Our interventional MRI group takes prostate biopsies with the patient inside a 3 T scanner. We need a small needle-placing robot that lies between the patient's legs and aims through the perineum, while the doctor pushes the needle in.

1. Power moves the needle 100 mm up and down and 50 mm to each side, always parallel to the bore. At its lowest, the needle is no more than 200 mm above the table.
2. The doctor inserts the needle by hand over 120 mm and can lock it at any depth.
3. The biopsy gun is given: 20 g, needle 1.27 x 165 mm lying 13 mm above the gun's flat base, two finger rings of 21 mm bore at 39 mm centres. It must come off between cores at any depth.
4. Whatever guides the needle at the skin is fresh for each patient.
5. With 30 N along the needle, its point strays no more than 2 mm.
6. Position is read back in steps of 0.2 mm or finer.
7. No ferrous metal. The room offers dry air at up to 6.9 bar in 4 mm hoses, 5 V, and one 68-way signal cable, all from a cabinet 3 m away.
8. If the air fails, the aim holds.
9. Our software finds the robot by seven straight fluid markers, which form three Z shapes on three faces of a 60 mm cube.
10. Room: 220 mm across with all travel. Mass under 3 kg. It is held by four M3 nylon screws, 210 mm apart along the table and 84 mm across.
11. Two a year, with materials and bought parts under 5,000 euros each. A small plastics and instrument workshop builds them: no money for moulds, and one person assembles.

---

**What the scanner and the needle ask**

Air is the only real power in the room, so both driven axes are pneumatic. The load cases are the moving weight at the lift's worst angle, and 30 N pushed forward along the needle. That thrust acts 101 mm above the scissors' top pins. With scissors 196.5 mm apart it presses the front one down with 30 x 101 / 196.5 = 15 N.

**Getting height and width out of cylinders that lie flat**

1. *Lift.* An upright cylinder under the deck, for 100 mm of stroke, would be at least 170 mm long. The needle lies 93 mm above the deck's underside, so its lowest line would be over 260 mm, against 200 allowed. I use scissors driven along the bore. Each has a full cross, then one whole and one half link, so its top pin rises straight above the fixed foot. The needle runs from 176 to 276 mm.

2. *Traverse.* A cylinder lying across would need some 270 mm with its rod out, against 220. Two Scott-Russell linkages lie on the deck instead: a 60 mm crank drives the middle of a 120 mm link whose tail slides along the deck, so its tip moves straight across. The cylinder lies along the bore and turns the front crank by a 50 mm arm; 42 mm of rod gives 101 mm at the needle. A coupling bar turns the rear crank equally, which keeps the needle parallel. On its weaker pull of 42 N the cylinder gives 42 x 50 / 120 = 17.5 N sideways, and there is no weight to lift.

**A lift that can start from the bottom**

3. *Links of 76 mm.* The deck and its load weigh about 0.75 kg, or 7.4 N. Rod force is twice the load over the tangent of the link angle. The links run from 18 to 74 degrees, so the bottom asks 2 x 7.4 / 0.32 = 46 N. Links of 65 mm would start near 10 degrees and ask about 80 N.

4. *One small cylinder, and a spring.* A glass tube with a graphite piston has almost no friction. Its 9.3 mm bore gives 68 mm2 x 0.69 MPa = 46.8 N, which leaves nothing for friction at the bottom. A larger bore would cure that, but the cost aim favours one cylinder set for both axes, and a larger one on the deck would add to the weight that is lifted. A beryllium-copper spring round the lift rod carries most of the deck's weight: 0.74 N/mm x (78 - 23) mm = 41 N at the bottom and 2 N at the top. I estimate 28 N as the cylinder's largest push with friction, to be tested.

5. *Three scissors that share the thrust.* One stands in front and two at the rear. A brass push rod runs to the front foot and a short stud to the rear feet. The long rod is a differential screw, M3 x 0.5 against M4 x 0.7, so one turn shifts the foot 0.2 mm and levels the deck. It is 4 mm thick: pinned at both ends over 214 mm it would buckle at about 270 N, and the block's hold on its rear end raises that to an estimated 400 N. A 3 mm rod has a third of that. At the bottom, with the needle fully in, the front scissor bears 15 N of thrust, 22 N from a hand that presses the gun with 20 N, and an estimated 5 N of the deck. The rod then takes 2 x 42 / 0.32, or about 260 N, so its margin hangs on the block's hold, which is to be tested. Two guide rods under the deck slide while it is levelled, and are then locked. The long rod pushes 13 mm above the foot's pin, so the lift's gliders are 40 mm long to resist cocking.

6. *Joints.* Each 3.97 mm pin runs in 12.8 mm of 4 mm bush, so a link rocks by 0.03 / 12.8, or 0.13 degrees.

**Holding still without air**

7. A spring drives a cone on to a slit collet round each rod; air opens it. The ring piston has pi/4 x (17² - 7.3²) = 185 mm2. Spring and seals ask 74 N, so it opens at 4 bar. I estimate 90 N of grip, to be tested; deck and lift spring ask less than 13 N.

**Hand, gun and depth**

8. The gun's finger rings press over two plugs with O-rings. The needle lies in a 1.35 mm slot that is open at the top, so the gun lifts off at any depth. The slotted post slips on two dowels and is changed for each patient. A carriage on a 145 mm rail gives 120.7 mm of travel, and a thumb screw locks it.

**Being seen, and seeing itself**

9. Seven glass tubes of contrast fluid lie in three acrylic plates. Two more lie in the needle beam and show it in the image. The cube is open at the top, because the deck's front and its encoder sink between the sides.

10. Rotary encoders of 1,250 lines sit under both cranks; linear heads of 500 lines an inch read lift and depth.

**Materials and making for two a year**

- *Acrylic sheet, 3 to 12 mm, laser-cut:* base, deck, links, cranks, beam and frame. No tooling, and holes are then reamed or tapped in jigs. The base weighs 0.67 kg; in aluminium it would be 1.5 kg, half the mass limit.
- *Acetal, milled:* feet, cross bar, coupling block, cylinder clamp. *Acrylic, milled:* yoke, guide blocks, cylinder tail.
- *Turned:* brass scissor pins and shoulder screws (foot pins and guide rods are ground from bar; push and piston rods are drawn brass, threaded at the ends); polycarbonate cylinder heads and collets; acetal brake pistons, caps and bushes; laminate shaft housings; aluminium crank shafts.
- *Bought:* glass and piston sets, springs, aluminium rails with plastic gliders, rod ends, encoders, elbows, markers.

**Hoses and leads**

Six hoses run from a ten-port socket at the rear: two to each cylinder and one to each brake. Four encoder leads meet on one board with the 68-way socket. Lines to the deck hang in a bow that takes up the lift, from a clip on the base to a guide at the deck's tail.

**Order of assembly**

1. Press in bushes and dowels. Screw strips and rails to the base, with the gliders in them; turn it over once for all screws from below.
2. Build the lift cylinder with brake, spring and floating joint, and clamp it in.
3. Fit sliding feet, coupling block and push rods.
4. Pin the scissors on the bench, then to their feet. Fit the marker frame.
5. Finish the deck on the bench, with traverse and cylinder. Pin it on, level it, lock the rods.
6. Fit beam, slide, post and gun. Connect the lines, test for leaks, home the encoders.

For service, the brake opens by its screwed cap, once the fittings on the rod's front end are off. The cylinder heads are cemented into their guard tube, so a worn cylinder is changed whole.

**Check against the brief**

1. Travel: lowest needle line, met with 176 mm. Across, to be measured: the geometry gives 101 mm, but a tail stop 0.23 mm too far back uses up the 0.5 mm to spare on each side. Up and down, to be tested: the geometry gives 100 mm with none to spare, and a bottom stop 0.1 mm out of place costs 0.6 mm of height. Before release the lift rails' stop screws must therefore move back, within the 0.6 mm left between the rod's lock nut and the cylinder's nose. Starting from the bottom against friction is also to be tested. Parallel to the bore: equal cranks and equal scissors give it by geometry; how far the play in the pins turns the needle is to be measured over both travels.
2. Insertion: met, 120.7 mm against 120, which leaves 0.7 mm for misplaced stops. The thumb screw clamps at any depth; its grip under 30 N is to be tested.
3. Gun: met; it lifts off at any depth. The pull-off force is to be tested.
4. Fresh guide: met, by the slip-on post.
5. Point within 2 mm at 30 N: **missed**. I estimate 3 to 5 mm, and no encoder sees it. The slim acrylic links and the single front scissor are the limit; a gentler push strays less. Before release the links and the front support must be stiffened, and the play in the pins taken up, until the point stays within 2 mm.
6. Readback: met. With four counts to a line, the coarsest step is the traverse's, 2 pi x 120 / 5000 = 0.15 mm against 0.2; the lift's is 0.08 mm at the bottom.
7. No ferrous metal: met by the parts list; the elbows' nickel plating and the insides of the encoders are to be checked with a magnet, and whatever it draws must be replaced. Air, 5 V and the one 68-way cable: met by the layout; the board's signals over 3 m and the image quality are to be tested.
8. Holding without air: **missed** near the bottom, to be tested higher up. At the bottom, 90 N of grip holds only about 14 N pressed down on the deck, so a leaning hand could make it slip with the needle in the patient. Sideways the same grip gives 90 x 50 / 120 = 37.5 N at the needle, which isn't shown until the grip is tested. Before release the lift needs a brake that holds against a leaning arm, with push rods and joints that bear the load. The model has neither these changes nor those in points 1 and 5 yet: it still shows the lift's stop screws with no travel to spare, the slim links, the single front scissor, the play in the pins and the present brake, push rods and joints.
9. Markers: the seven on the cube are met. The beam's two tubes show in the same slices, so whether the software still finds its seven is to be tested; if it doesn't, the two are left out.
10. Room: met, about 186 mm across with travel. Mass is about 2.0 kg by estimate, to be weighed. The four mounting holes are in the base.
11. Cost: not costed; materials and bought parts must be priced against the 5,000 euros before release. Assembly by one person is to be tried on the first robot. Sheet parts without tooling, one cylinder set for both axes and catalogue rails and encoders serve the cost aim.

design.py (build123d, millimetres) builds the pieces and their assembly, and ends with product, the parts list, where each made piece names the folder of its shop programs. Its other words: bodies: what moves as one, the first standing still; joins: how the copies of a body hold; joints: a tree, each at 0 in the pose drawn; after: joints that move first; holds_by: the pair that keeps a setting, or hand, or load; stops: copies that meet at the end of a range; loops: pins that close a linkage; springs: their two ends; cables: drawn only; order: each copy with the way it comes from, and how far; show: about six seconds of the product at work; yearly: how many are made in a year; spec: the ratings, loads, sizes and flows of such a product; drives: what moves each axis; tools: tool points with their payload. Part 1 of 4:

FILE: design.py
"""MRI-compatible prostate needle robot: scissor lift, Scott-Russell traverse and hand-pushed needle slide. No piece is ferrous."""
import math
from typing import NamedTuple

from build123d import *

# x runs along the scanner bore, away from the patient; the upper cylinder hangs on the near side, -y.
UP, DOWN, FRONT, BACK, NEAR, FAR = (0, 0, 1), (0, 0, -1), (-1, 0, 0), (1, 0, 0), (0, -1, 0), (0, 1, 0)
STANDING = (Align.CENTER, Align.CENTER, Align.MIN)
HANGING = (Align.CENTER, Align.CENTER, Align.MAX)
SIDES = (-1, 1)


def sin(degrees):
    return math.sin(math.radians(degrees))


def cos(degrees):
    return math.cos(math.radians(degrees))


# ---- Stock, fits and threads
SHEET_THIN, SHEET, SHEET_BASE, SHEET_THICK = 3, 6, 10, 12  # cast acrylic, thicknessed to 0.1
PITCH = {2.5: 0.45, 3: 0.5, 4: 0.7, 5: 0.8, 10: 1, 18: 0.75}  # M10 and M18 are fine threads
CLEARANCE = {2.5: 2.9, 3: 3.4, 4: 4.5}
SUNK_HEAD = 6.7  # ISO 10642 M3; in acrylic only under nylon screws
CBORE = 6  # DIN 974 M3
NUT_H = 2.4  # ISO 4032 M3
LARGE_NUT_AF, LARGE_NUT_H = 7, 3.2  # ISO 4032 M4
SMALL_WASHER_T = 0.5  # ISO 7089 M2.5
LEAD_IN, FORK_LEAD_IN = 0.3, 0.5
PLAY, END_PLAY = 0.05, 0.1
PIN_BORE, PIN_D = 5, 4.97  # bush bore and pin of the traverse
LIFT_BORE, LIFT_PIN_D, PIN_PRESS = 4, 3.97, 3.9  # bush bore, pin and reamed press hole of the lift
BUSH_PRESS = 0.02
ROD_D = 3  # drawn brass rod, M3 at both ends
DOWEL_D, DOWEL_L = 3, 10  # ISO 2338 in brass, half in each piece
DOWEL_BOND, DOWEL_SLIP = 3.02, 3.05  # reamed holes in which a dowel is bonded, and from which it pulls out by hand

# ---- Base
BASE_L, BASE_W, BASE_CORNER, BASE_RECESS = 545, 104, 3, 4
BASE_MOUNTS = [(x, side * 42) for x in (132, 342) for side in SIDES]  # countersunk, for nylon screws into the scanner table's placement slide
STRIP_W = 22
RAIL_W, RAIL_H, RAIL_FLOOR, RAIL_LIP, RAIL_WALL, RAIL_MOUTH = 17, 5.5, 2, 1.2, 1.2, 10  # igus drylin N 17, ordered with these holes
RAIL_LONG, RAIL_SHORT, RAIL_GAP, STOP_HEAD = 100, 75, 0.5, 5.5
RAIL_SCREWS = {RAIL_LONG: (10, 50), RAIL_SHORT: (10, 70)}
GLIDER_L, GLIDER_H, GLIDER_NECK, GLIDER_PITCH = 20, 6, 9.6, 14
LONG_GLIDER_L = 2 * GLIDER_L  # the lift's double gliders, which the push rod's couple cannot cock
GLIDER_LAG = (LONG_GLIDER_L - GLIDER_L) / 2  # from a double glider's middle to that of a pair of its inserts
GLIDER_ENTRY = 3.4  # of a screw into its brass insert
RAIL_Z = SHEET_BASE + SHEET_THIN
GLIDER_TOP = RAIL_Z + GLIDER_H

# ---- Lift
LINK, LINK_W = 76, 11
LINK_SEAT, LINK_WASHER_T = 6, 0.8  # a nylon washer M4 lies between two links
LAYER = SHEET + LINK_WASHER_T / 2  # a link's outer face from the scissor's middle
COLLAR_D, COLLAR_L = 10, SHEET + LINK_WASHER_T  # the head of a bush or collar; in a fork it fills the other link's layer
PIN_HEAD_D, PIN_HEAD_H, SCISSOR_PIN_L = 6.5, 1, 2 * (LAYER + COLLAR_L) + PLAY
FRONT_X, REAR_X, REAR_Y, FOOT_Z = 10.5, 207, 22.5, 29.4
SCISSORS = {"front": (FRONT_X, 0, -1), "near": (REAR_X, -REAR_Y, -1), "far": (REAR_X, REAR_Y, 1)}  # x, y, side of the outer links
FOOT_L, FOOT_W, FOOT_TOP, FOOT_ROUND = 19, 22, 10, 2
FOOT_SCREW_X, FOOT_DOWEL_X, FOOT_SCREW_Y = 5, -5, 6  # the dowels take the scissor's thrust, the screws its tipping
FORK_W, FORK_FLOOR, FORK_END, FORK_R = 2 * LAYER + END_PLAY, -5.8, 11.4, 3.5
SLIDE_NOSE, FRONT_SLIDE_TAIL, REAR_SLIDE_TAIL = 11, 22, 19
FRONT_SLIDE_ROUNDS, REAR_SLIDE_ROUNDS = (3, 3), (6, 2)  # of the top edges at nose and tail
SLIDE_SKIRT, SLIDE_GROOVE = 5.5, 17.6
FRONT_ROD_END_X, CROSS_X, CROSS_EYE = 16, 14.5, -10
CROSS_W, CROSS_L, CROSS_BOTTOM, CROSS_TOP, CROSS_FRONT = 9, 2 * REAR_Y - FOOT_W, -9.5, 6, -15
CROSS_GROOVE, CROSS_GROOVE_END, CROSS_GROOVE_FLOOR, CROSS_GROOVE_R = 7, -6.5, -3.5, 3
LIFT_ANGLE, LIFT_TRAVEL = 34, 100
SPAN, RISE = LINK * cos(LIFT_ANGLE), LINK * sin(LIFT_ANGLE)
SPAN_HIGH = FOOT_L / 2 + SLIDE_NOSE  # the sliding feet meet the fixed ones, links at 74 degrees
RISE_LOW = math.sqrt(LINK**2 - SPAN_HIGH**2) - LIFT_TRAVEL / 2  # links at 18 degrees
LIFT_UP, LIFT_DOWN = SPAN - SPAN_HIGH, math.sqrt(LINK**2 - RISE_LOW**2) - SPAN
TOP_Z = FOOT_Z + 2 * RISE
# A long rail's rear screw stops its glider at the lowest height, before the piston or the lift spring goes solid
LIFT_STOP = SPAN + LIFT_DOWN + GLIDER_LAG + (LONG_GLIDER_L + STOP_HEAD - FOOT_L) / 2 - RAIL_GAP
EYE_D, EYE_W, BALL_D, BALL_W, SHANK_L, SHANK_D, SHANK_AF, SHANK_THREAD = 13, 4.5, 7.9, 6, 19, 6.5, 7, 9  # igubal size 3
STUD_L, ROD_THREAD, ROD_ENTRY = 23, 12, 6
PUSH_ROD_D, PUSH_ROD_L = 4, 210
PUSH_NECK_L, PUSH_NECK_THREAD, PUSH_THREAD, PUSH_ENTRY, PUSH_ADJUST = 12, 10.5, 14, 8, 1.5  # M3 in the rod end, M4 in the coupling block
PUSH_FLAT_AT, PUSH_FLAT_L, PUSH_FLAT_AF = 15, 6, 3.2  # for the spanner that sets the deck level
PUSH_ROD_Z = FOOT_Z + FOOT_TOP + BALL_W / 2
BLOCK_X, BLOCK_L, BLOCK_W, BLOCK_H, BLOCK_SCREW_X = 304, 41, 20, 32, 22
BLOCK_WING_END, BLOCK_WING_W, BLOCK_WING_H, BLOCK_WING_R = 53, 7, 11, 3.5
BLOCK_GLIDER_X = BLOCK_SCREW_X - GLIDER_LAG
BLOCK_HEAD_X, BLOCK_HEAD_Z = 40, 24  # the head's window stays 2.5 inside its film at the top of the lift
CENTRE_RAIL_X = BLOCK_X + BLOCK_GLIDER_X - LONG_GLIDER_L / 2 - LIFT_UP
FLOAT_D, FLOAT_L, FLOAT_FLANGE_D, FLOAT_FLANGE_T, FLOAT_BOSS_D, FLOAT_BOSS_L = 12, 14, 19, 4, 13, 4  # floating joint M3
FLOAT_STEM_AF, FLOAT_STEM_L, FLOAT_NECK_D, FLOAT_NECK_L, FLOAT_ROOM = 7, 7, 4, 2, 0.5
FLOAT_X = BLOCK_X + BLOCK_L + NUT_H
FLOAT_END = FLOAT_X + FLOAT_L + FLOAT_STEM_L
BLOCK_RECESS = BLOCK_H + GLIDER_ENTRY - 30

# ---- Linear encoders (US Digital EM1 with 500 lines an inch)
HEAD_W, HEAD_T, HEAD_BELOW, HEAD_ABOVE, HEAD_PITCH, HEAD_EAR = 16, 10.2, 11, 8, 20.8, 6
HEAD_SLOT_Z, HEAD_SLOT_W, HEAD_SLOT_END, HEAD_PINS_Z, HEAD_PIN_L = 3.9, 1.8, 3, 8, 7
PLUG_W, PLUG_T, PLUG_L, PLUG_PITCH = 14, 4.5, 9, 2.54  # five ways in a row
ENCODER_PLUG_T, PLUG_KEY_W, PLUG_KEY_T, PLUG_LIP = 6.5, 4, 1, 3  # ten ways in two rows, and the key of both plugs
FILM_T, LIFT_FILM_H, DEPTH_FILM_W = 0.2, 14, 12
BAR_X, BAR_L, BAR_H, BAR_ARCH_L, BAR_ARCH_H, BAR_SCREWS = 299, 78, 21, 25, 10, (36, 68)
BAR_Y = -(BLOCK_W / 2 + HEAD_SLOT_Z + FILM_T / 2)

# ---- Cylinder with brake
BORE, GLASS_OD, PISTON_L, PISTON_THREAD = 9.3, 11.3, 12, 8
SLEEVE_OD, SLEEVE_ID, SLEEVE_L, SLEEVE_LIP, SLEEVE_HOLE = 13.5, 11.1, 7, 1, 6
SLEEVE_SEAT, SLEEVE_SEAT_L = 13.2, 4  # squeezes the sleeve's 1.2 wall by 21% on to the glass
GUARD_OD, GUARD_ID, GUARD_PORT, GUARD_GAP, GUARD_SCREW_HOLE = 19, 16, 7.7, 0.4, 2.7
NOSE_D, HEAD_D, SPIGOT_D, PASSAGE_D = 13, 22, 15.8, 4.2
CAP_WALL, CAP_FLANGE_AT, CAP_BORE, CAP_THREAD, CAP_L, CAP_HOLE, CAP_AF, CAP_FLAT_L = 1.5, 9, 10, 18, 15.4, 3.4, 12, 5
FRONT_HEAD_AT, BRAKE_PORT_AT, CHAMBER_END, GUARD_AT, SEAT_END, FRONT_PORT_AT, GLASS_AT = 11, 22.7, 24.3, 26, 27.3, 33, 38
GLASS_END, REAR_PORT_AT, GUARD_END, HEAD_END, TAIL_PIN_AT = 131, 139, 146, 151, 175
FRONT_SPIGOT_END, REAR_SPIGOT_AT = GLASS_AT - SLEEVE_LIP + SLEEVE_SEAT_L, GLASS_END + SLEEVE_LIP - SLEEVE_SEAT_L
STUB_D, STUB_L, RELIEF_W, RELIEF_DEPTH = 10, 9, 1.5, 0.75
HEAD_RELIEF_D, CAP_RELIEF_D, CAP_RELIEF_W = 18.3, 16.8, 1.2
PORT_FLAT, PORT_FLAT_D, BRAKE_FLAT, BRAKE_FLAT_D = 7.1, 8, 10.5, 6
BRAKE_BORE, BRAKE_PISTON_D, BRAKE_SLEEVE_D, BRAKE_STROKE = 17, 16.9, 9.7, 0.4
BRAKE_PISTON_AT, BRAKE_CONE_END, BRAKE_PISTON_END = 11.5, 12.7, 22.5  # the cone bears on the jaws' tips, far from their roots
BRAKE_LAND_END, BRAKE_HUB_D = 19.6, 13  # only the hub passes the air port, 2 clear of the barb; the land stops short of its tip even with the lining worn out
COLLET_AT, COLLET_TIP_D, COLLET_ANGLE, COLLET_CONE_END, COLLET_STEM_D, COLLET_STEM_BORE = 12, 5.8, 8, 16, 7.2, 7.3
COLLET_NECK_D, COLLET_NECK_L = 5.6, 3.5  # where the jaws bend
COLLET_SEAT_D, COLLET_FOOT_D, COLLET_BORE, COLLET_SLIT = 8, 7.9, 3.3, 0.5
COLLET_SLIT_L = COLLET_CONE_END + COLLET_NECK_L - COLLET_AT
LINING_D, LINING_BORE, LINING_L = 4, 3.15, 4
GLAND_W, GLAND_DEPTH, OUTER_RING_AT, INNER_RING_AT = 1.4, 0.88, 18.2, 21  # a 1 mm cord that slides is squeezed 12%
OUTER_GLAND_D, INNER_GLAND_D = BRAKE_BORE - 2 * GLAND_DEPTH, COLLET_STEM_BORE - 2 * GLAND_DEPTH
SEAL_D, SEAL_L = 5, 3
SPRING_OD, SPRING_WIRE = 9.6, 1.4
TAIL_W = 16
LIFT_ROD_L, TRAVERSE_ROD_L = 129, 160
ELBOW_THREAD, ELBOW_NECK_D, ELBOW_NECK, ELBOW_AF, ELBOW_HEX, ELBOW_D, ELBOW_AXIS, ELBOW_REACH, ELBOW_RING = 3.5, 7, 3, 10, 4, 10, 21, 15, 3.5
ELBOW_SWIVEL_D, ELBOW_SWIVEL_L = 6, 3.5
THROTTLE_Z, THROTTLE_BOSS_D, THROTTLE_BOSS_L, THROTTLE_D, THROTTLE_L = 12.5, 6, 10, 3, 1.5
BARB_THREAD, BARB_AF, BARB_HEX, BARB_D, BARB_L = 2, 5, 2, 3, 5
HOSE_D, LEAD_D = 4, 2.5
NOSE_GAP = 0.6  # to the rod's lock nut, at the lowest height
LIFT_NOSE_X = FLOAT_END + NUT_H + LIFT_DOWN + NOSE_GAP
# The lift spring bears the deck's weight, with 41 N at the bottom and 2 N at the top. Its coils leave the nose's vent open, and it lies outside the scanner's body coil
LIFT_SPRING_OD, LIFT_SPRING_WIRE, LIFT_SPRING_FREE = 17, 1.5, 78
LIFT_SPRING_X = FLOAT_X + FLOAT_L - FLOAT_BOSS_L
LIFT_SPRING_L = LIFT_NOSE_X + CAP_FLANGE_AT - LIFT_SPRING_X
CRADLE_X = LIFT_NOSE_X + (FRONT_PORT_AT + REAR_PORT_AT) / 2
CRADLE_L = REAR_PORT_AT - FRONT_PORT_AT - 5.6  # fits between the guard screws' heads, which take the thrust if the clamp creeps
CRADLE_CAP_L, CRADLE_W, CRADLE_GAP, CRADLE_CAP_H = 86, 38, 0.5, 15
CRADLE_SCREW_Y, CRADLE_CLAMP_X, CRADLE_FOOT_X, CRADLE_RECESS = 14.5, 36, 18, 7

# ---- Deck
DECK_DROP = 7.7  # the deck's underside above the scissors' top pins
DECK_Z = TOP_Z + DECK_DROP
DECK_TOP = DECK_Z + SHEET_THICK
SHAFTS = (-68, 112)
DECK_W, DECK_END, DECK_FILLET, PAD_X, PAD_W, WING_W = 27, 270, 4, 153, 50, 16
DECK_WINDOWS = [(65, 26, 13), (179, 38, 14), (168, 24, 28), (215, 15, 13), (245, 26, 13)]  # x, length, width; only under the rails and in the wide pad
WINDOW_R, LEAD_DROP_X = 4, 168
CYLINDER_PIN = (176, -47)
CHEEK_L, CHEEK_BELOW, CHEEK_CHAMFER, CHEEK_SCREW_X, CHEEK_RECESS, CHEEK_PAD_D = 24, 6, 3, 6.5, 3, 33
CHEEK_YS = [side * (FORK_W + SHEET) / 2 for side in SIDES]
YOKE_W, YOKE_FRONT, YOKE_H, YOKE_SLOT_END, YOKE_SLOT_R, YOKE_ROUND = 69.6, 20, 12, 8.5, 3, 4
GUIDE_Y, GUIDE_L, GUIDE_ENTRY = 28, 58, 8
GUIDE_BLOCK_X, GUIDE_BLOCK_L, GUIDE_BLOCK_IN, GUIDE_BLOCK_H, GUIDE_SEAT = 168, 30, 12, 14, 5.5
GUIDE_FLANGE, GUIDE_FLANGE_T, GUIDE_BUSH_L = 9.5, 0.75, 6
GUIDE_SCREW_X, GUIDE_SCREW_IN, GUIDE_LOCK_L = 9, 8, 5
TIE_GAP, TIE_SILL, TIE_BOTTOM, TIE_R = 34, -9.5, -16.5, 3
TIE_X = REAR_X - YOKE_FRONT + GUIDE_ENTRY - GUIDE_L
HOUSING_D, HOUSING_H, HOUSING_SEAT, HOUSING_SPIGOT_D, HOUSING_SPIGOT_L = 31, 13, 13, 12.94, 4
SHAFT_L, SHAFT_FLAT, SHAFT_FLAT_L, SHAFT_COLLAR_D, SHAFT_COLLAR_L = 50, 2, 10, 8, 2
ENCODER_W, ENCODER_TAIL, ENCODER_H, ENCODER_WALL, ENCODER_BASE_T, ENCODER_CIRCLE = 31, 36.3, 16, 1.5, 2, 19.05  # US Digital E5
DISC_D, DISC_Z, DISC_HUB_D, HUB_SCREW_Z, HUB_SCREW_L = 25, -8, 9, -5.8, 2
LINE_GUIDE_W, LINE_GUIDE_H, LINE_GUIDE_SCREW_Y, LINE_GUIDE_HOLE, LINE_GUIDE_Y, LINE_GUIDE_SLIT = 57, 17, 7, 10, 20, 2.6

# ---- Traverse
CRANK, ARM, ARM_W, HUB_D, CRANK_FILLET = 60, 50, 11, 16, 5
CRANK_ANGLE, TRAVERSE_TRAVEL = 23, 101
CRANK_LIMIT = math.degrees(math.asin(TRAVERSE_TRAVEL / 2 / (2 * CRANK)))
BUSH_OD, BUSH_FLANGE, BUSH_T, SHAFT_BUSH_L = 7, 11, 1, 5
WASHER_D, WASHER_BORE, WASHER_T = 12, 5.1, 3
PIVOT_HEAD_D, PIVOT_HEAD_H, PIVOT_THREAD_L, PIVOT_RELIEF_D, PIVOT_RELIEF_W, PIVOT_SLOT_W, PIVOT_SLOT_DEPTH = 8, 1.8, 8, 3, 1.2, 1, 0.9
PILOT_L, PILOT_EDGE = 3.5, 0.1  # a pivot screw's shoulder is as long as its seat is deep, and bears on the flat floor
PIVOT_TIP = PILOT_L + PIVOT_THREAD_L
PIVOT_L = BUSH_T + SHEET_THICK + WASHER_T + END_PLAY
BAR_PIVOT_L = PIVOT_L + WASHER_T
CRANK_Z = DECK_TOP + HOUSING_H + BUSH_T
LONG_LINK_Z = CRANK_Z + SHEET_THICK + BUSH_T
BEAM_Z = LONG_LINK_Z + SHEET_THICK + BUSH_T
BEAM_Y, TAIL_REACH = 2 * CRANK * sin(CRANK_ANGLE), 2 * CRANK * cos(CRANK_ANGLE)
TAIL_NOSE, TAIL_STEP, TAIL_GLIDER_X, TAIL_END, TAIL_CROWN = 6.5, 7, 19, 31, 1.2
TAIL_H = CRANK_Z + SHEET_THICK - DECK_TOP - GLIDER_H
TAIL_RECESS = TAIL_H + TAIL_CROWN + GLIDER_ENTRY - 20
DECK_RAIL_FROM = 81  # behind its crank shaft
STOP_FROM = 2 * CRANK * cos(CRANK_LIMIT) + TAIL_GLIDER_X - GLIDER_L / 2 - STOP_HEAD / 2  # ends the traverse on both sides
ROD_END_SPACER = 2
CYLINDER_Z = CRANK_Z - ROD_END_SPACER - BALL_W / 2

# ---- Needle beam and slide, measured from the front pivot
BEAM_PITCH, BEAM_W, BEAM_NOSE = SHAFTS[1] - SHAFTS[0], 20, 13
BEAM_TOP = BEAM_Z + SHEET_THICK
TRACK_X, TRACK_L = 24.5, 145
TRACK_PITCH, TRACK_W, TRACK_H, TRACK_WAIST, TRACK_GROOVE, TRACK_RECESS = 20, 9, 6.5, 7, (1.6, 3.6), 3.5  # miniature guide, size 9
TRACK_HOLES = [TRACK_L - TRACK_PITCH / 2 - k * TRACK_PITCH for k in range(7)]  # from the rear; the last lies over the marker and stays empty
TRACK_SCREWS = [TRACK_HOLES[k] for k in (0, 4, 5)]
CARRIAGE_X, CARRIAGE_L, CARRIAGE_W, CARRIAGE_GAP, CARRIAGE_H, CARRIAGE_SCREWS = 106, 30, 20, 1.5, 10, [(5 * a, 7.5 * b) for a in SIDES for b in SIDES]
THUMB_X, THUMB_Z, THUMB_L, THUMB_D, THUMB_H = -11, 5, 16, 10, 5  # clamps the carriage at any depth; its head stands free on the side away from the film
TRACK_STOP = (TRACK_X - STOP_HEAD / 2, -6)  # a screw's head stops the carriage at the rail's front end
STOP_REACH = math.sqrt((WASHER_D / 2)**2 - (TRACK_WAIST / 2 + PLAY)**2)  # the carriage's ribs meet the rear pivot's washer
INSERT_IN, INSERT_OUT = CARRIAGE_X - CARRIAGE_L / 2 - TRACK_X, BEAM_PITCH - STOP_REACH - CARRIAGE_X - CARRIAGE_L / 2
HOLDER_X, HOLDER_L, HOLDER_W, HOLDER_FILLET, HOLDER_RECESS = 7, 46, 24, 4, 3
HOLDER_ARM, HOLDER_ARM_W = (31, 38), 9  # carries the depth lead's clip
RING_X, RING_Y, RING_OD, RING_ID, RING_H, RING_BLEND, RING_PLUG_D, RING_PLUG_H = 15, 19.5, 29, 21, 5, 4, 20.7, 4  # from the carriage's middle
PLUG_GLAND_D, PLUG_GLAND_W, PLUG_RECESS = 18.4, 2, 2
GUN_FRONT, GUN_BACK, GUN_W, GUN_H, GUN_TRAY, GUN_HUB, GUN_HUB_D = -14, 36, 13, 17, -26.5, -22, 4.5
GUN_LATCH_X, GUN_LATCH_L, GUN_LATCH_W, GUN_LATCH_H, GUN_LATCH_ROUND = -5, 10, 18, 14, 2
GUN_TAB_L, GUN_TAB_W, GUN_TAB_H, GUN_PIN_D, GUN_PIN_IN = 9, 23, 2.5, 1.2, (3, 1.8)
PLUNGER_L, PLUNGER_D, PLUNGER_T = 14, 19, 2.5
NEEDLE_D, NEEDLE_L, NEEDLE_H, NEEDLE_SEAT = 1.27, 165, 13, 9  # 18 gauge; at the slide's rear stop its point lies in the post's slot, 1.4 behind the front face
POST_H, POST_W, POST_FILLET, POST_SLOT, POST_MOUTH = 44, 13, 1.5, 1.35, 3
POST_SCREW_Z, POST_DOWEL_Y = 8.5, 6.5
POST_BORE_Z = SHEET_THICK + CARRIAGE_H + SHEET + NEEDLE_H
DEPTH_HEAD_Y, DEPTH_SPACER, DEPTH_FILM_X, DEPTH_FILM_L = 21.7, 6, 48.5, 130
BEAM_MARKER_X, BEAM_MARKER_L, CROSS_MARKER_X, CROSS_MARKER_Z, CROSS_MARKER_D = 31, 47, -9, 3.5, 4
BEAM_POCKET_L, BEAM_POCKET_R, BEAM_POCKET_DEPTH = 50, 1.5, 7.5

# ---- Fiducial: three Z shapes on a 60 mm cube
CUBE, CUBE_X, CUBE_Z = 60, -28.5, 50
FRAME_FRONT, FRAME_BACK, FRAME_H, FRAME_CORNER, FRAME_TAB, TAB_PLAY = -58, 10, 89, 3, 5, 0.3
FRAME_TOE_L, FRAME_TOE_H, FRAME_DOWEL_X, FRAME_SCREW_X = 24, 8, 5, 19
FRAME_FOOT = 0.5  # clear of the table, so that the base lies flat
MARKER_D, MARKER_BORE, MARKER_SHORT, MARKER_LONG, STOPPER_L, MARKER_SLOT, MARKER_SLACK = 5, 3, 39, 61, 3, 5.2, 1

# ---- Hose socket and encoder board
SOCKET_X, SOCKET_Y, SOCKET_Z, SOCKET_D, SOCKET_FLANGE, SOCKET_FLANGE_T, SOCKET_NOSE, SOCKET_NUT_H = 527, -32, 22, 28, 35, 3, 7, 4
SOCKET_PORTS, SOCKET_CIRCLE = 10, 9.5
BRACKET_W, BRACKET_H, BRACKET_CORNER, BRACKET_SCREW_Y = 40, 42, 8, 15
BOARD_X, BOARD_Y, BOARD_L, BOARD_W, BOARD_T, BOARD_CORNER, BOARD_LIFT, BOARD_HOLE = 483, 36, 116, 30, 2, 2, 5, 3.2
BOARD_HOLES = [(x, 11 * side) for x in (-54, -4, 48) for side in SIDES]
BOARD_SOCKETS = {"front encoder": (-42, 6), "rear encoder": (-42, -6), "depth head": (-26, 6), "lift head": (-26, -6)}
BOARD_DRIVER_X, BOARD_TRUNK_X = -14, 24  # line driver and 68-way socket
CLIP_WALL, CLIP_W, CLIP_LEG = 1, 10, 6.5
CLIP_BORES = {"Hose clip": 9.5, "Lead clip": 6.4, "Deck clip": 4.8, "Slide clip": 2.4}


# ================================================================ Holes
class Drilling(NamedTuple):
    """A hole from its mouth along a direction. kind: plain, tapped, reamed or seat (milled, with a flat floor); sink: diameter of the 90 degree mouth; recess: depth of a counterbore."""
    at: tuple
    along: tuple
    d: float
    depth: float
    kind: str = "plain"
    blind: bool = False
    sink: float = 0
    recess: float = 0

    @property
    def drill_d(self):
        return {"plain": self.d, "tapped": round(self.d - PITCH.get(self.d, 0), 2), "reamed": round(self.d - 0.2, 1), "seat": round(self.d - 0.4, 2)}[self.kind]

    @property
    def drill_depth(self):
        return self.depth + (1.6 * PITCH[self.d] if self.blind and self.kind == "tapped" else 0)


def clear(at, along, m, depth, recess=0):
    return Drilling(at, along, CLEARANCE[m], depth, recess=recess)


def sunk(at, along, depth):
    return Drilling(at, along, CLEARANCE[3], depth, sink=SUNK_HEAD)


def tapped(at, along, m, depth, blind=False):
    return Drilling(at, along, m, depth, "tapped", blind)


def reamed(at, along, d, depth, blind=False):
    return Drilling(at, along, d, depth, "reamed", blind, d + 2 * LEAD_IN)


def dowel_hole(at, along, d=DOWEL_D):
    return reamed(at, along, d, DOWEL_L / 2 + 0.5, True)


def pivot_seat(at, along, thickness):
    """The seat that locates a pivot screw, stops its shoulder and takes its side load, and the thread behind it."""
    return [Drilling(at, along, PIN_BORE, PILOT_L, "seat", sink=PIN_BORE + 2 * LEAD_IN), tapped(tuple(Vector(at) + Vector(along) * PILOT_L), along, 4, thickness - PILOT_L)]


def half_section(outline):
    """The face in XZ inside a list of (diameter, z)."""
    with BuildSketch(Plane.XZ) as section:
        with BuildLine():
            Polyline(*[(d / 2, z) for d, z in outline], close=True)
        make_face()
    return section.sketch


def cut_holes(holes):
    """Drills, countersinks, reams and taps the part that is being built."""
    for hole in holes:
        outline = [(0, 0), (hole.sink, 0), (hole.d, (hole.sink - hole.d) / 2)] if hole.sink else [(0, 0), (hole.d, 0)]
        if hole.recess:
            outline[1:] = [(CBORE, 0), (CBORE, hole.recess), (hole.d, hole.recess)]
        outline.append((hole.d, hole.depth))
        if hole.drill_depth > hole.depth:
            outline += [(hole.drill_d, hole.depth), (hole.drill_d, hole.drill_depth)]
        outline.append((0, hole.drill_depth + hole.blind * 0.3 * hole.drill_d))
        mouth = Plane(hole.at, z_dir=hole.along)
        revolve(mouth.location * half_section(outline), Axis(hole.at, hole.along), mode=Mode.SUBTRACT)


def pin_outline(d, length):
    return [(d - 2 * LEAD_IN, 0), (d, LEAD_IN), (d, length - LEAD_IN), (d - 2 * LEAD_IN, length)]


def bore_outline(d, length):
    return [(d + 2 * LEAD_IN, 0), (d, LEAD_IN), (d, length - LEAD_IN), (d + 2 * LEAD_IN, length)]


def turned(outside, inside=None):
    """The half section between two outlines that both rise in z."""
    return half_section(outside + (inside or [(0, outside[0][1]), (0, outside[-1][1])])[::-1])


def inside_corners(sketch):
    """The vertices at which an outline turns inward."""
    face = sketch.face()
    probes = [Vector(0.1 * cos(a), 0.1 * sin(a)) for a in range(5, 360, 10)]
    return [v for v in face.outer_wire().vertices() if sum(face.is_inside(Vector(v) + p) for p in probes) > 20]


# ================================================================ Base
RAIL_STOPS = {RAIL_LONG: LIFT_STOP, RAIL_SHORT: STOP_FROM - DECK_RAIL_FROM}
LIFT_RAILS = {**{name: (x + FOOT_L / 2 + RAIL_GAP, y) for name, (x, y, _) in SCISSORS.items()}, "centre": (CENTRE_RAIL_X, 0)}
FOOT_SCREWS = [(x + FOOT_SCREW_X, y + side * FOOT_SCREW_Y) for x, y, _ in SCISSORS.values() for side in SIDES]
FOOT_DOWELS = [(x + FOOT_DOWEL_X, y + side * FOOT_SCREW_Y) for x, y, _ in SCISSORS.values() for side in SIDES]
FRAME_SCREWS = [(FRAME_SCREW_X, side * CUBE / 2) for side in SIDES]
FRAME_DOWELS = [(FRAME_DOWEL_X, side * CUBE / 2) for side in SIDES]
STRIP_BAR_SCREWS = [(BAR_X + x, BAR_Y - SHEET_BASE / 2) for x in BAR_SCREWS]
CRADLE_SCREWS = [(CRADLE_X + a * CRADLE_FOOT_X, b * CRADLE_SCREW_Y) for a in SIDES for b in SIDES]
BRACKET_SCREWS = [(SOCKET_X + SHEET_BASE / 2, SOCKET_Y + side * BRACKET_SCREW_Y) for side in SIDES]
BASE_HOLES = [
    *[clear((x, y, 0), UP, 3, SHEET_BASE, BASE_RECESS) for x, y in FOOT_SCREWS + STRIP_BAR_SCREWS + BRACKET_SCREWS],
    *[dowel_hole((x, y, SHEET_BASE), DOWN) for x, y in FOOT_DOWELS + FRAME_DOWELS],
    *[tapped((x, y, SHEET_BASE), DOWN, 3, SHEET_BASE) for x, y in FRAME_SCREWS + CRADLE_SCREWS],
    *[tapped((x + s, y, SHEET_BASE), DOWN, 3, SHEET_BASE) for x, y in LIFT_RAILS.values() for s in (*RAIL_SCREWS[RAIL_LONG], LIFT_STOP)],
    *[tapped((BOARD_X + x, BOARD_Y + y, SHEET_BASE), DOWN, 3, SHEET_BASE) for x, y in BOARD_HOLES],
    *[sunk((x, y, SHEET_BASE), DOWN, SHEET_BASE) for x, y in BASE_MOUNTS],
]


def make_base_board():
    with BuildPart() as board:
        with BuildSketch():
            RectangleRounded(BASE_L, BASE_W, BASE_CORNER, align=(Align.MIN, Align.CENTER))
        extrude(amount=SHEET_BASE)
        cut_holes(BASE_HOLES)
    return board.part


def make_rail_strip():
    with BuildPart() as strip:
        with BuildSketch():
            Rectangle(RAIL_LONG, STRIP_W, align=(Align.MIN, Align.CENTER))
            with Locations(*[(x, 0) for x in (*RAIL_SCREWS[RAIL_LONG], LIFT_STOP)]):
                Circle(CLEARANCE[3] / 2, mode=Mode.SUBTRACT)
        extrude(amount=SHEET_THIN)
    return strip.part


def make_channel_rail(length):
    with BuildPart() as rail:
        with BuildSketch(Plane.YZ):
            Rectangle(RAIL_W, RAIL_H, align=(Align.CENTER, Align.MIN))
            with Locations((0, RAIL_FLOOR)):
                Rectangle(RAIL_W - 2 * RAIL_WALL, RAIL_H - RAIL_FLOOR - RAIL_LIP, align=(Align.CENTER, Align.MIN), mode=Mode.SUBTRACT)
                Rectangle(RAIL_MOUTH, RAIL_H, align=(Align.CENTER, Align.MIN), mode=Mode.SUBTRACT)
        extrude(amount=length)
        cut_holes([*[sunk((x, 0, RAIL_FLOOR), DOWN, RAIL_FLOOR) for x in RAIL_SCREWS[length]], clear((RAIL_STOPS[length], 0, RAIL_FLOOR), DOWN, 3, RAIL_FLOOR)])
    return rail.part


def glider_holes(length):
    pairs = [0] if length == GLIDER_L else [-GLIDER_LAG, GLIDER_LAG]
    return [tapped((x + side * GLIDER_PITCH / 2, 0, GLIDER_H), DOWN, 3, GLIDER_H - RAIL_FLOOR - PLAY) for x in pairs for side in SIDES]


def make_glider(length):
    with BuildPart() as glider:
        with Locations((0, 0, RAIL_FLOOR + PLAY)):
            Box(length, RAIL_W - 2 * (RAIL_WALL + PLAY), RAIL_H - RAIL_FLOOR - RAIL_LIP - 2 * PLAY, align=STANDING)
            Box(length, GLIDER_NECK, GLIDER_H - RAIL_FLOOR - PLAY, align=STANDING)
        cut_holes(glider_holes(length))
    return glider.part


# ================================================================ Lift
FOOT_BOTTOM = SHEET_BASE - FOOT_Z
SLIDE_SEAT = GLIDER_TOP - FOOT_Z
FOOT_PIN_HOLE = reamed((0, -FOOT_W / 2, 0), FAR, PIN_PRESS, FOOT_W)
FIXED_FOOT_HOLES = [FOOT_PIN_HOLE, *[tapped((FOOT_SCREW_X, side * FOOT_SCREW_Y, FOOT_BOTTOM), UP, 3, 7.5, True) for side in SIDES],
                    *[dowel_hole((FOOT_DOWEL_X, side * FOOT_SCREW_Y, FOOT_BOTTOM), UP) for side in SIDES]]
SLIDE_FOOT_HOLES = [FOOT_PIN_HOLE, *[sunk((side * GLIDER_PITCH / 2, 0, FORK_FLOOR), DOWN, FORK_FLOOR - SLIDE_SEAT) for side in SIDES]]
FRONT_SLIDE_HOLES = [*SLIDE_FOOT_HOLES, tapped((FRONT_ROD_END_X, 0, FOOT_TOP), DOWN, 3, FOOT_TOP - SLIDE_SEAT)]
REAR_SLIDE_HOLES = [*SLIDE_FOOT_HOLES, *[sunk((CROSS_X, side * FOOT_W / 2, 0), (0, -side, 0), FOOT_W / 2) for side in SIDES]]


def cut_fork(plan, floor, top):
    """Sinks a fork of that plan into the part that is being built, with a lead-in along its mouth."""
    extrude(Pos(0, 0, floor) * plan, amount=top - floor, mode=Mode.SUBTRACT)
    extrude(Pos(0, 0, top - FORK_LEAD_IN) * plan, amount=FORK_LEAD_IN, taper=-45, mode=Mode.SUBTRACT)


def make_fixed_foot():
    """A fork, with its pin's axis at the origin."""
    with BuildPart() as foot:
        with Locations((0, 0, FOOT_TOP)):
            Box(FOOT_L, FOOT_W, FOOT_TOP - FOOT_BOTTOM, align=HANGING)
        fillet(foot.edges().filter_by(Axis.Y).group_by(Axis.Z)[-1], FOOT_ROUND)
        with BuildSketch(mode=Mode.PRIVATE) as fork:
            Rectangle(2 * FOOT_L, FORK_W)
        cut_fork(fork.sketch, FORK_FLOOR, FOOT_TOP)
        cut_holes(FIXED_FOOT_HOLES)
    return foot.part


def make_slide_foot(tail, rounds, holes):
    """A fork that straddles its rail and is screwed to the glider."""
    with BuildPart() as foot:
        with BuildSketch(Plane.YZ.offset(-SLIDE_NOSE)):
            with Locations((0, SLIDE_SEAT - SLIDE_SKIRT)):
                Rectangle(FOOT_W, FOOT_TOP - SLIDE_SEAT + SLIDE_SKIRT, align=(Align.CENTER, Align.MIN))
                Rectangle(SLIDE_GROOVE, SLIDE_SKIRT, align=(Align.CENTER, Align.MIN), mode=Mode.SUBTRACT)
        extrude(amount=SLIDE_NOSE + tail)
        for end, radius in zip((0, -1), rounds):
            fillet(foot.edges().filter_by(Axis.Y).group_by(Axis.Z)[-1].sort_by(Axis.X)[end], radius)
        with BuildSketch(mode=Mode.PRIVATE) as fork:
            with Locations((FORK_END, 0)):
                RectangleRounded(FORK_END + SLIDE_NOSE + 2 * FORK_R, FORK_W, FORK_R, align=(Align.MAX, Align.CENTER))
        cut_fork(fork.sketch, FORK_FLOOR, FOOT_TOP)
        cut_holes(holes)
    return foot.part


def make_front_slide_foot():
    return make_slide_foot(FRONT_SLIDE_TAIL, FRONT_SLIDE_ROUNDS, FRONT_SLIDE_HOLES)


def make_rear_slide_foot():
    return make_slide_foot(REAR_SLIDE_TAIL, REAR_SLIDE_ROUNDS, REAR_SLIDE_HOLES)


CROSS_HOLES = [tapped((CROSS_EYE, 0, -BALL_W / 2), DOWN, 3, -BALL_W / 2 - CROSS_BOTTOM),
               *[tapped((0, side * CROSS_L / 2, 0), (0, -side, 0), 3, (CROSS_L - CROSS_GROOVE) / 2) for side in SIDES]]


def make_cross_bar():
    """Ties the rear sliding feet together; the rod end sits on its shelf, with the shank between two lugs."""
    with BuildPart() as bar:
        with Locations((CROSS_W / 2, 0, CROSS_BOTTOM)):
            Box(CROSS_W, CROSS_L, CROSS_TOP - CROSS_BOTTOM, align=(Align.MAX, Align.CENTER, Align.MIN))
            Box(CROSS_W / 2 - CROSS_FRONT, CROSS_L, -BALL_W / 2 - CROSS_BOTTOM, align=(Align.MAX, Align.CENTER, Align.MIN))
        with BuildSketch(Plane.XY.offset(CROSS_GROOVE_FLOOR)):
            with Locations((CROSS_GROOVE_END, 0)):
                RectangleRounded(2 * CROSS_W, CROSS_GROOVE, CROSS_GROOVE_R, align=(Align.MIN, Align.CENTER))
        extrude(amount=CROSS_TOP - CROSS_GROOVE_FLOOR, mode=Mode.SUBTRACT)
        cut_holes(CROSS_HOLES)
    return bar.part


BLOCK_SCREW_XS = [BLOCK_SCREW_X + side * GLIDER_PITCH / 2 for side in SIDES]
BLOCK_HOLES = [
    *[clear((x, 0, BLOCK_H), DOWN, 3, BLOCK_H, BLOCK_RECESS) for x in BLOCK_SCREW_XS],
    tapped((0, 0, FOOT_Z - GLIDER_TOP), BACK, 3, ROD_ENTRY + 1, True),
    tapped((0, 0, PUSH_ROD_Z - GLIDER_TOP), BACK, PUSH_ROD_D, PUSH_ENTRY + PUSH_ADJUST, True),
    tapped((BLOCK_L, 0, FOOT_Z - GLIDER_TOP), FRONT, 3, ROD_ENTRY + 1, True),
    tapped((BLOCK_HEAD_X - HEAD_PITCH / 2, -BLOCK_W / 2, BLOCK_HEAD_Z), FAR, 2.5, 6.5, True),
    tapped((BLOCK_HEAD_X + HEAD_PITCH / 2, -BLOCK_W / 2, BLOCK_HEAD_Z), FAR, 2.5, BLOCK_WING_W),
]


def make_coupling_block():
    """Joins both push rods to the floating joint, so that the deck rises level; its wing carries the read head's rear ear."""
    with BuildPart() as block:
        Box(BLOCK_L, BLOCK_W, BLOCK_H, align=(Align.MIN, Align.CENTER, Align.MIN))
        with BuildSketch(Plane.XY.offset(BLOCK_H)) as wing:
            Rectangle(BLOCK_L, BLOCK_W, align=(Align.MIN, Align.CENTER))
            with Locations((0, -BLOCK_W / 2)):
                Rectangle(BLOCK_WING_END, BLOCK_WING_W, align=Align.MIN)
            fillet(inside_corners(wing.sketch_local), BLOCK_WING_R)
        extrude(amount=-BLOCK_WING_H)
        cut_holes(BLOCK_HOLES)
    return block.part


def make_link(length, width, thickness, holes):
    with BuildPart() as link:
        with BuildSketch():
            SlotCenterToCenter(length, width)
        extrude(amount=thickness)
        cut_holes(holes)
    return link.part


SCISSOR_LINK_HOLES = [reamed((x, 0, SHEET), DOWN, LINK_SEAT, SHEET) for x in (-LINK / 2, 0, LINK / 2)]
HALF_LINK_HOLES = [reamed((side * LINK / 4, 0, SHEET), DOWN, LINK_SEAT, SHEET) for side in SIDES]


def make_scissor_link():
    return make_link(LINK, LINK_W, SHEET, SCISSOR_LINK_HOLES)


def make_half_link():
    return make_link(LINK / 2, LINK_W, SHEET, HALF_LINK_HOLES)


def make_pin(d, length):
    with BuildPart() as pin:
        revolve(turned(pin_outline(d, length)), Axis.Z)
    return pin.part


SCISSOR_PIN_OUTLINE = [(LIFT_PIN_D - 2 * LEAD_IN, -SCISSOR_PIN_L), (LIFT_PIN_D, LEAD_IN - SCISSOR_PIN_L), (LIFT_PIN_D, 0),
                       (PIN_HEAD_D, 0), (PIN_HEAD_D, PIN_HEAD_H - LEAD_IN), (PIN_HEAD_D - 2 * LEAD_IN, PIN_HEAD_H)]


def make_scissor_pin():
    """Pressed into a collar down to a 0.05 feeler under its head; at a scissor's top it is bonded into the deck's fork."""
    with BuildPart() as pin:
        revolve(turned(SCISSOR_PIN_OUTLINE), Axis.Z)
    return pin.part


def make_foot_pin():
    """Pressed flush into both cheeks of its foot."""
    return make_pin(LIFT_PIN_D, FOOT_W)


def make_ring(outside, bore, length):
    with BuildPart() as ring:
        revolve(turned(pin_outline(outside, length), bore_outline(bore, length)), Axis.Z)
    return ring.part


LINK_BUSH_OUTSIDE = [(LINK_SEAT + BUSH_PRESS - 2 * LEAD_IN, -SHEET), (LINK_SEAT + BUSH_PRESS, LEAD_IN - SHEET), (LINK_SEAT + BUSH_PRESS, 0),
                     (COLLAR_D, 0), (COLLAR_D, COLLAR_L - LEAD_IN), (COLLAR_D - 2 * LEAD_IN, COLLAR_L)]
LINK_BUSH_INSIDE = [(d, z - SHEET) for d, z in bore_outline(LIFT_BORE, SHEET + COLLAR_L)]
COLLAR_INSIDE = [*LINK_BUSH_INSIDE[:2], (LIFT_BORE, 0), (PIN_PRESS, 0), *bore_outline(PIN_PRESS, COLLAR_L)[2:]]


def make_link_bush():
    """Pressed into a link. It runs on its pin over three diameters, so that the link rocks by 0.13 degrees at most."""
    with BuildPart() as bush:
        revolve(turned(LINK_BUSH_OUTSIDE, LINK_BUSH_INSIDE), Axis.Z)
    return bush.part


def make_collar():
    """Holds a pin fast in an inner link. Only its head grips the pin, so that the acrylic is not stretched."""
    with BuildPart() as collar:
        revolve(turned(LINK_BUSH_OUTSIDE, COLLAR_INSIDE), Axis.Z)
    return collar.part


def make_rod(length):
    with BuildPart() as rod:
        revolve(turned(pin_outline(ROD_D, length)), Axis.Z)
    return rod.part


PUSH_ROD_OUTLINE = [*pin_outline(ROD_D, PUSH_NECK_L)[:2], (ROD_D, PUSH_NECK_L), (PUSH_ROD_D, PUSH_NECK_L + (PUSH_ROD_D - ROD_D) / 2), *pin_outline(PUSH_ROD_D, PUSH_ROD_L)[2:]]


def make_push_rod():
    """A differential screw, M3 x 0.5 in the rod end and M4 x 0.7 in the block: with both lock nuts slack, a turn moves the front foot by 0.2.

    A twelfth of a turn moves the inserted point by 0.1 as drawn and 0.2 at the bottom. It buckles at 400 N; needle thrust and a hand of 20 N ask 200.
    """
    with BuildPart() as rod:
        revolve(turned(PUSH_ROD_OUTLINE), Axis.Z)
        with Locations(*[(side * (PUSH_FLAT_AF + 1) / 2, 0, PUSH_FLAT_AT) for side in SIDES]):
            Box(1, PUSH_ROD_D, PUSH_FLAT_L, align=STANDING, mode=Mode.SUBTRACT)  # spanner flats
    return rod.part


STRIP_BAR_HOLES = [tapped((x, 0, SHEET_BASE / 2), FAR, 3, 7.5, True) for x in BAR_SCREWS]


def make_strip_bar():
    """Holds the lift's encoder film; its front bridges the near rail."""
    with BuildPart() as bar:
        with BuildSketch():
            Rectangle(BAR_L, BAR_H, align=Align.MIN)
            Rectangle(BAR_ARCH_L, BAR_ARCH_H, align=Align.MIN, mode=Mode.SUBTRACT)
        extrude(amount=SHEET_BASE)
        cut_holes(STRIP_BAR_HOLES)
    return bar.part


CRADLE_CLAMPS = [(a * CRADLE_CLAMP_X, b * CRADLE_SCREW_Y) for a in SIDES for b in SIDES]
CRADLE_H = FOOT_Z - SHEET_BASE
CRADLE_HOLES = [*[tapped((x, y, CRADLE_H), DOWN, 4, CRADLE_H) for x, y in CRADLE_CLAMPS],
                *[clear((x - CRADLE_X, y, CRADLE_H), DOWN, 3, CRADLE_H, CRADLE_RECESS) for x, y in CRADLE_SCREWS]]
CRADLE_CAP_HOLES = [clear((x, y, CRADLE_CAP_H), DOWN, 4, CRADLE_CAP_H) for x, y in CRADLE_CLAMPS]


def make_clamp_half(length, height, axis_z, holes):
    with BuildPart() as half:
        with BuildSketch(Plane.YZ):
            Rectangle(CRADLE_W, height, align=(Align.CENTER, Align.MIN))
            with Locations((0, axis_z)):
                Circle(GUARD_OD / 2, mode=Mode.SUBTRACT)
        extrude(amount=length / 2, both=True)
        cut_holes(holes)
    return half.part


def make_cylinder_cradle():
    return make_clamp_half(CRADLE_L, CRADLE_H, CRADLE_H, CRADLE_HOLES)


def make_cylinder_cap():
    """Its joint face stands off the cradle, so that the screws squeeze the cylinder."""
    return make_clamp_half(CRADLE_CAP_L, CRADLE_CAP_H, CRADLE_CAP_H + CRADLE_GAP, CRADLE_CAP_HOLES)


# ================================================================ Cylinder and brake; z is the station, the air ports face +x
def cone_d(station):
    return COLLET_TIP_D + 2 * (station - COLLET_AT) * math.tan(math.radians(COLLET_ANGLE))


def guard_screws(station):
    """They clock a head in the guard tube while its cement sets, and stop 1.3 short of the air passage."""
    return [tapped((0, side * SPIGOT_D / 2, station), (0, -side, 0), 2.5, 3.1, True) for side in SIDES]


def air_port(station):
    return tapped((PORT_FLAT, 0, station), FRONT, 5, ELBOW_THREAD + 1.5, True)


CAP_CORE, BRAKE_BORE_AT = CAP_THREAD - PITCH[CAP_THREAD], CAP_L + CAP_RELIEF_W
BRAKE_CAP_OUTSIDE = [(NOSE_D - 1, 0), (NOSE_D, 0.5), (NOSE_D, CAP_FLANGE_AT), (HEAD_D - 1, CAP_FLANGE_AT), (HEAD_D, CAP_FLANGE_AT + 0.5), (HEAD_D, FRONT_HEAD_AT),
                     (CAP_THREAD, FRONT_HEAD_AT), (CAP_THREAD, CAP_L - 0.5), (CAP_THREAD - 1, CAP_L)]
BRAKE_CAP_INSIDE = [(CAP_HOLE, 0), (CAP_HOLE, CAP_WALL), (CAP_BORE, CAP_WALL), (CAP_BORE, CAP_L - LEAD_IN), (CAP_BORE + 2 * LEAD_IN, CAP_L)]
FRONT_HEAD_OUTSIDE = [(HEAD_D - 1, FRONT_HEAD_AT), (HEAD_D, FRONT_HEAD_AT + 0.5), (HEAD_D, GUARD_AT), (SPIGOT_D, GUARD_AT),
                      (SPIGOT_D, FRONT_SPIGOT_END - LEAD_IN), (SPIGOT_D - 2 * LEAD_IN, FRONT_SPIGOT_END)]
BRAKE_CHAMBER = [(CAP_THREAD, FRONT_HEAD_AT), (CAP_THREAD, BRAKE_BORE_AT), (CAP_CORE, BRAKE_BORE_AT), (BRAKE_BORE, BRAKE_BORE_AT + 0.5), (BRAKE_BORE, CHAMBER_END),
                 (COLLET_SEAT_D + 2 * LEAD_IN, CHAMBER_END), (COLLET_SEAT_D, CHAMBER_END + LEAD_IN), (COLLET_SEAT_D, SEAT_END), (PASSAGE_D, SEAT_END)]
FRONT_RECESS = [(PASSAGE_D, GLASS_AT - SLEEVE_LIP), (SLEEVE_SEAT, GLASS_AT - SLEEVE_LIP), (SLEEVE_SEAT, FRONT_SPIGOT_END - 1), (SLEEVE_SEAT + 2 * LEAD_IN, FRONT_SPIGOT_END)]
BRAKE_PORT = tapped((0, BRAKE_FLAT, BRAKE_PORT_AT), NEAR, 3, BRAKE_FLAT - BRAKE_BORE / 2 + 0.4)
REAR_HEAD_OUTSIDE = [(SPIGOT_D - 2 * LEAD_IN, REAR_SPIGOT_AT), (SPIGOT_D, REAR_SPIGOT_AT + LEAD_IN), (SPIGOT_D, GUARD_END), (HEAD_D, GUARD_END), (HEAD_D, HEAD_END - 0.5),
                     (HEAD_D - 1, HEAD_END), (STUB_D, HEAD_END), (STUB_D, HEAD_END + STUB_L - 0.7), (STUB_D - 1.4, HEAD_END + STUB_L)]

REAR_RECESS = [(SLEEVE_SEAT + 2 * LEAD_IN, REAR_SPIGOT_AT), (SLEEVE_SEAT, REAR_SPIGOT_AT + 1), (SLEEVE_SEAT, GLASS_END + SLEEVE_LIP), (PASSAGE_D, GLASS_END + SLEEVE_LIP)]
REAR_PASSAGE_END = REAR_PORT_AT + 3
BRAKE_FLANGE_AT = CAP_L + BRAKE_STROKE
BRAKE_PISTON_OUTSIDE = [(BRAKE_SLEEVE_D, BRAKE_PISTON_AT), (BRAKE_SLEEVE_D, BRAKE_FLANGE_AT), (BRAKE_PISTON_D, BRAKE_FLANGE_AT),
                        (BRAKE_PISTON_D, BRAKE_LAND_END - LEAD_IN), (BRAKE_PISTON_D - 2 * LEAD_IN, BRAKE_LAND_END), (BRAKE_HUB_D, BRAKE_LAND_END),
                        (BRAKE_HUB_D, BRAKE_PISTON_END - LEAD_IN), (BRAKE_HUB_D - 2 * LEAD_IN, BRAKE_PISTON_END)]
BRAKE_FUNNEL_END = BRAKE_CONE_END + (COLLET_STEM_BORE - cone_d(BRAKE_CONE_END)) / 2  # at 45 degrees; it leads the jaws' tips into the cone
BRAKE_PISTON_INSIDE = [(cone_d(BRAKE_PISTON_AT), BRAKE_PISTON_AT), (cone_d(BRAKE_CONE_END), BRAKE_CONE_END), (COLLET_STEM_BORE, BRAKE_FUNNEL_END),
                       (COLLET_STEM_BORE, BRAKE_PISTON_END - LEAD_IN), (COLLET_STEM_BORE + 2 * LEAD_IN, BRAKE_PISTON_END)]
COLLET_OUTSIDE = [(COLLET_TIP_D, COLLET_AT), (cone_d(COLLET_CONE_END), COLLET_CONE_END), (COLLET_STEM_D, COLLET_CONE_END), (COLLET_STEM_D, CHAMBER_END),
                  (COLLET_FOOT_D, CHAMBER_END), (COLLET_FOOT_D, SEAT_END - LEAD_IN), (COLLET_FOOT_D - 2 * LEAD_IN, SEAT_END)]
COLLET_INSIDE = [(LINING_D + PLAY, COLLET_AT), (LINING_D + PLAY, COLLET_AT + LINING_L), (COLLET_BORE, COLLET_AT + LINING_L),
                 (COLLET_BORE, SEAT_END - SEAL_L), (SEAL_D, SEAT_END - SEAL_L), (SEAL_D, SEAT_END)]


def groove(inner, outer, z, width):
    """The half section of a turned groove from z upward."""
    return half_section([(inner, z), (outer, z), (outer, z + width), (inner, z + width)])


def make_brake_cap():
    """The cylinder's nose: it holds the brake spring."""
    with BuildPart() as cap:
        revolve(turned(BRAKE_CAP_OUTSIDE, BRAKE_CAP_INSIDE), Axis.Z)
        revolve(groove(CAP_RELIEF_D, CAP_THREAD, FRONT_HEAD_AT, CAP_RELIEF_W), Axis.Z, mode=Mode.SUBTRACT)
        with Locations(*[(0, side * (CAP_AF / 2 + 1), 0) for side in SIDES]):
            Box(NOSE_D, 2, CAP_FLAT_L, align=STANDING, mode=Mode.SUBTRACT)  # spanner flats
    return cap.part


def make_front_head():
    with BuildPart() as head:
        revolve(turned(FRONT_HEAD_OUTSIDE, BRAKE_CHAMBER + FRONT_RECESS), Axis.Z)
        revolve(groove(BRAKE_BORE, HEAD_RELIEF_D, CAP_L, CAP_RELIEF_W), Axis.Z, mode=Mode.SUBTRACT)
        with Locations(Plane((PORT_FLAT, 0, FRONT_PORT_AT), z_dir=BACK)):
            Cylinder(PORT_FLAT_D / 2, HEAD_D, align=STANDING, mode=Mode.SUBTRACT)
        with Locations(Plane(BRAKE_PORT.at, z_dir=FAR)):
            Cylinder(BRAKE_FLAT_D / 2, HEAD_D, align=STANDING, mode=Mode.SUBTRACT)
        cut_holes([air_port(FRONT_PORT_AT), BRAKE_PORT, *guard_screws(FRONT_PORT_AT)])
    return head.part


def make_rear_head():
    with BuildPart() as head:
        passage = [(PASSAGE_D, REAR_PASSAGE_END), (0, REAR_PASSAGE_END + 0.3 * PASSAGE_D), (0, HEAD_END + STUB_L)]
        revolve(turned(REAR_HEAD_OUTSIDE, REAR_RECESS + passage), Axis.Z)
        revolve(groove(STUB_D - 2 * RELIEF_DEPTH, STUB_D, HEAD_END, RELIEF_W), Axis.Z, mode=Mode.SUBTRACT)
        with Locations(Plane((PORT_FLAT, 0, REAR_PORT_AT), z_dir=BACK)):
            Cylinder(PORT_FLAT_D / 2, HEAD_D, align=STANDING, mode=Mode.SUBTRACT)
        cut_holes([air_port(REAR_PORT_AT), *guard_screws(REAR_PORT_AT)])
    return head.part


def make_brake_piston():
    """The spring drives its cone on to the collet with 52 N net, and the lining then holds the rod against 90 N; deck and lift spring ask 12.

    Its 185 mm2 lift it off at 4 bar, against 69 N of spring and 5 N of ring drag; 6.9 bar gives 128 N. Cone and rings run dry, so no grease can reach the rod.
    It is drawn where it first touches the open collet, 0.9 short of where the jaws have bent shut
    """
    with BuildPart() as piston:
        revolve(turned(BRAKE_PISTON_OUTSIDE, BRAKE_PISTON_INSIDE), Axis.Z)
        revolve(groove(OUTER_GLAND_D, BRAKE_BORE, OUTER_RING_AT - GLAND_W / 2, GLAND_W), Axis.Z, mode=Mode.SUBTRACT)
    return piston.part


def make_brake_collet():
    with BuildPart() as collet:
        revolve(turned(COLLET_OUTSIDE, COLLET_INSIDE), Axis.Z)
        revolve(groove(COLLET_NECK_D, COLLET_STEM_BORE, COLLET_CONE_END, COLLET_NECK_L), Axis.Z, mode=Mode.SUBTRACT)
        revolve(groove(INNER_GLAND_D, COLLET_STEM_BORE, INNER_RING_AT - GLAND_W / 2, GLAND_W), Axis.Z, mode=Mode.SUBTRACT)
        with Locations((0, 0, COLLET_AT)):
            Box(COLLET_FOOT_D, COLLET_SLIT, COLLET_SLIT_L, align=STANDING, mode=Mode.SUBTRACT)
            Box(COLLET_SLIT, COLLET_FOOT_D, COLLET_SLIT_L, align=STANDING, mode=Mode.SUBTRACT)
    return collet.part


GUARD_HOLES = [hole for z in (FRONT_PORT_AT, REAR_PORT_AT) for hole in (
    Drilling((GUARD_OD / 2, 0, z), FRONT, GUARD_PORT, 4), *[Drilling((0, side * GUARD_OD / 2, z), (0, -side, 0), GUARD_SCREW_HOLE, 3) for side in SIDES])]


def make_guard_tube():
    """Shields the glass and ties the two heads together; each is cemented in over 14 mm, at 0.3 MPa under air and brake together."""
    with BuildPart() as tube:
        with BuildSketch(Plane.XY.offset(GUARD_AT + GUARD_GAP)):
            Circle(GUARD_OD / 2)
            Circle(GUARD_ID / 2, mode=Mode.SUBTRACT)
        extrude(amount=GUARD_END - GUARD_AT - 2 * GUARD_GAP)
        cut_holes(GUARD_HOLES)
    return tube.part


def make_lift_piston_rod():
    return make_rod(LIFT_ROD_L)


def make_traverse_piston_rod():
    return make_rod(TRAVERSE_ROD_L)


CYLINDER_TAIL_L = TAIL_PIN_AT - HEAD_END
CYLINDER_TAIL_HOLES = [*pivot_seat((0, 0, 0), UP, TAIL_W), tapped((-CYLINDER_TAIL_L, 0, TAIL_W / 2), BACK, STUB_D, STUB_L + 2, True)]


def make_cylinder_tail():
    """Screwed on to the rear head's stub with cement, and turned until its pivot stands in line with the ports."""
    with BuildPart() as tail:
        with BuildSketch():
            Circle(TAIL_W / 2)
            Rectangle(CYLINDER_TAIL_L, TAIL_W, align=(Align.MAX, Align.CENTER))
        extrude(amount=TAIL_W)
        cut_holes(CYLINDER_TAIL_HOLES)
    return tail.part


# ================================================================ Deck
ENCODER_SCREWS = [(0, side * ENCODER_CIRCLE / 2) for side in SIDES]  # through encoder base and deck into the shaft housing
CHEEK_SCREWS = [(FRONT_X + side * CHEEK_SCREW_X, y) for y in CHEEK_YS for side in SIDES]
GUIDE_SCREWS = [(GUIDE_BLOCK_X + a * GUIDE_SCREW_X, b * (GUIDE_Y - GUIDE_SCREW_IN)) for a in SIDES for b in SIDES]
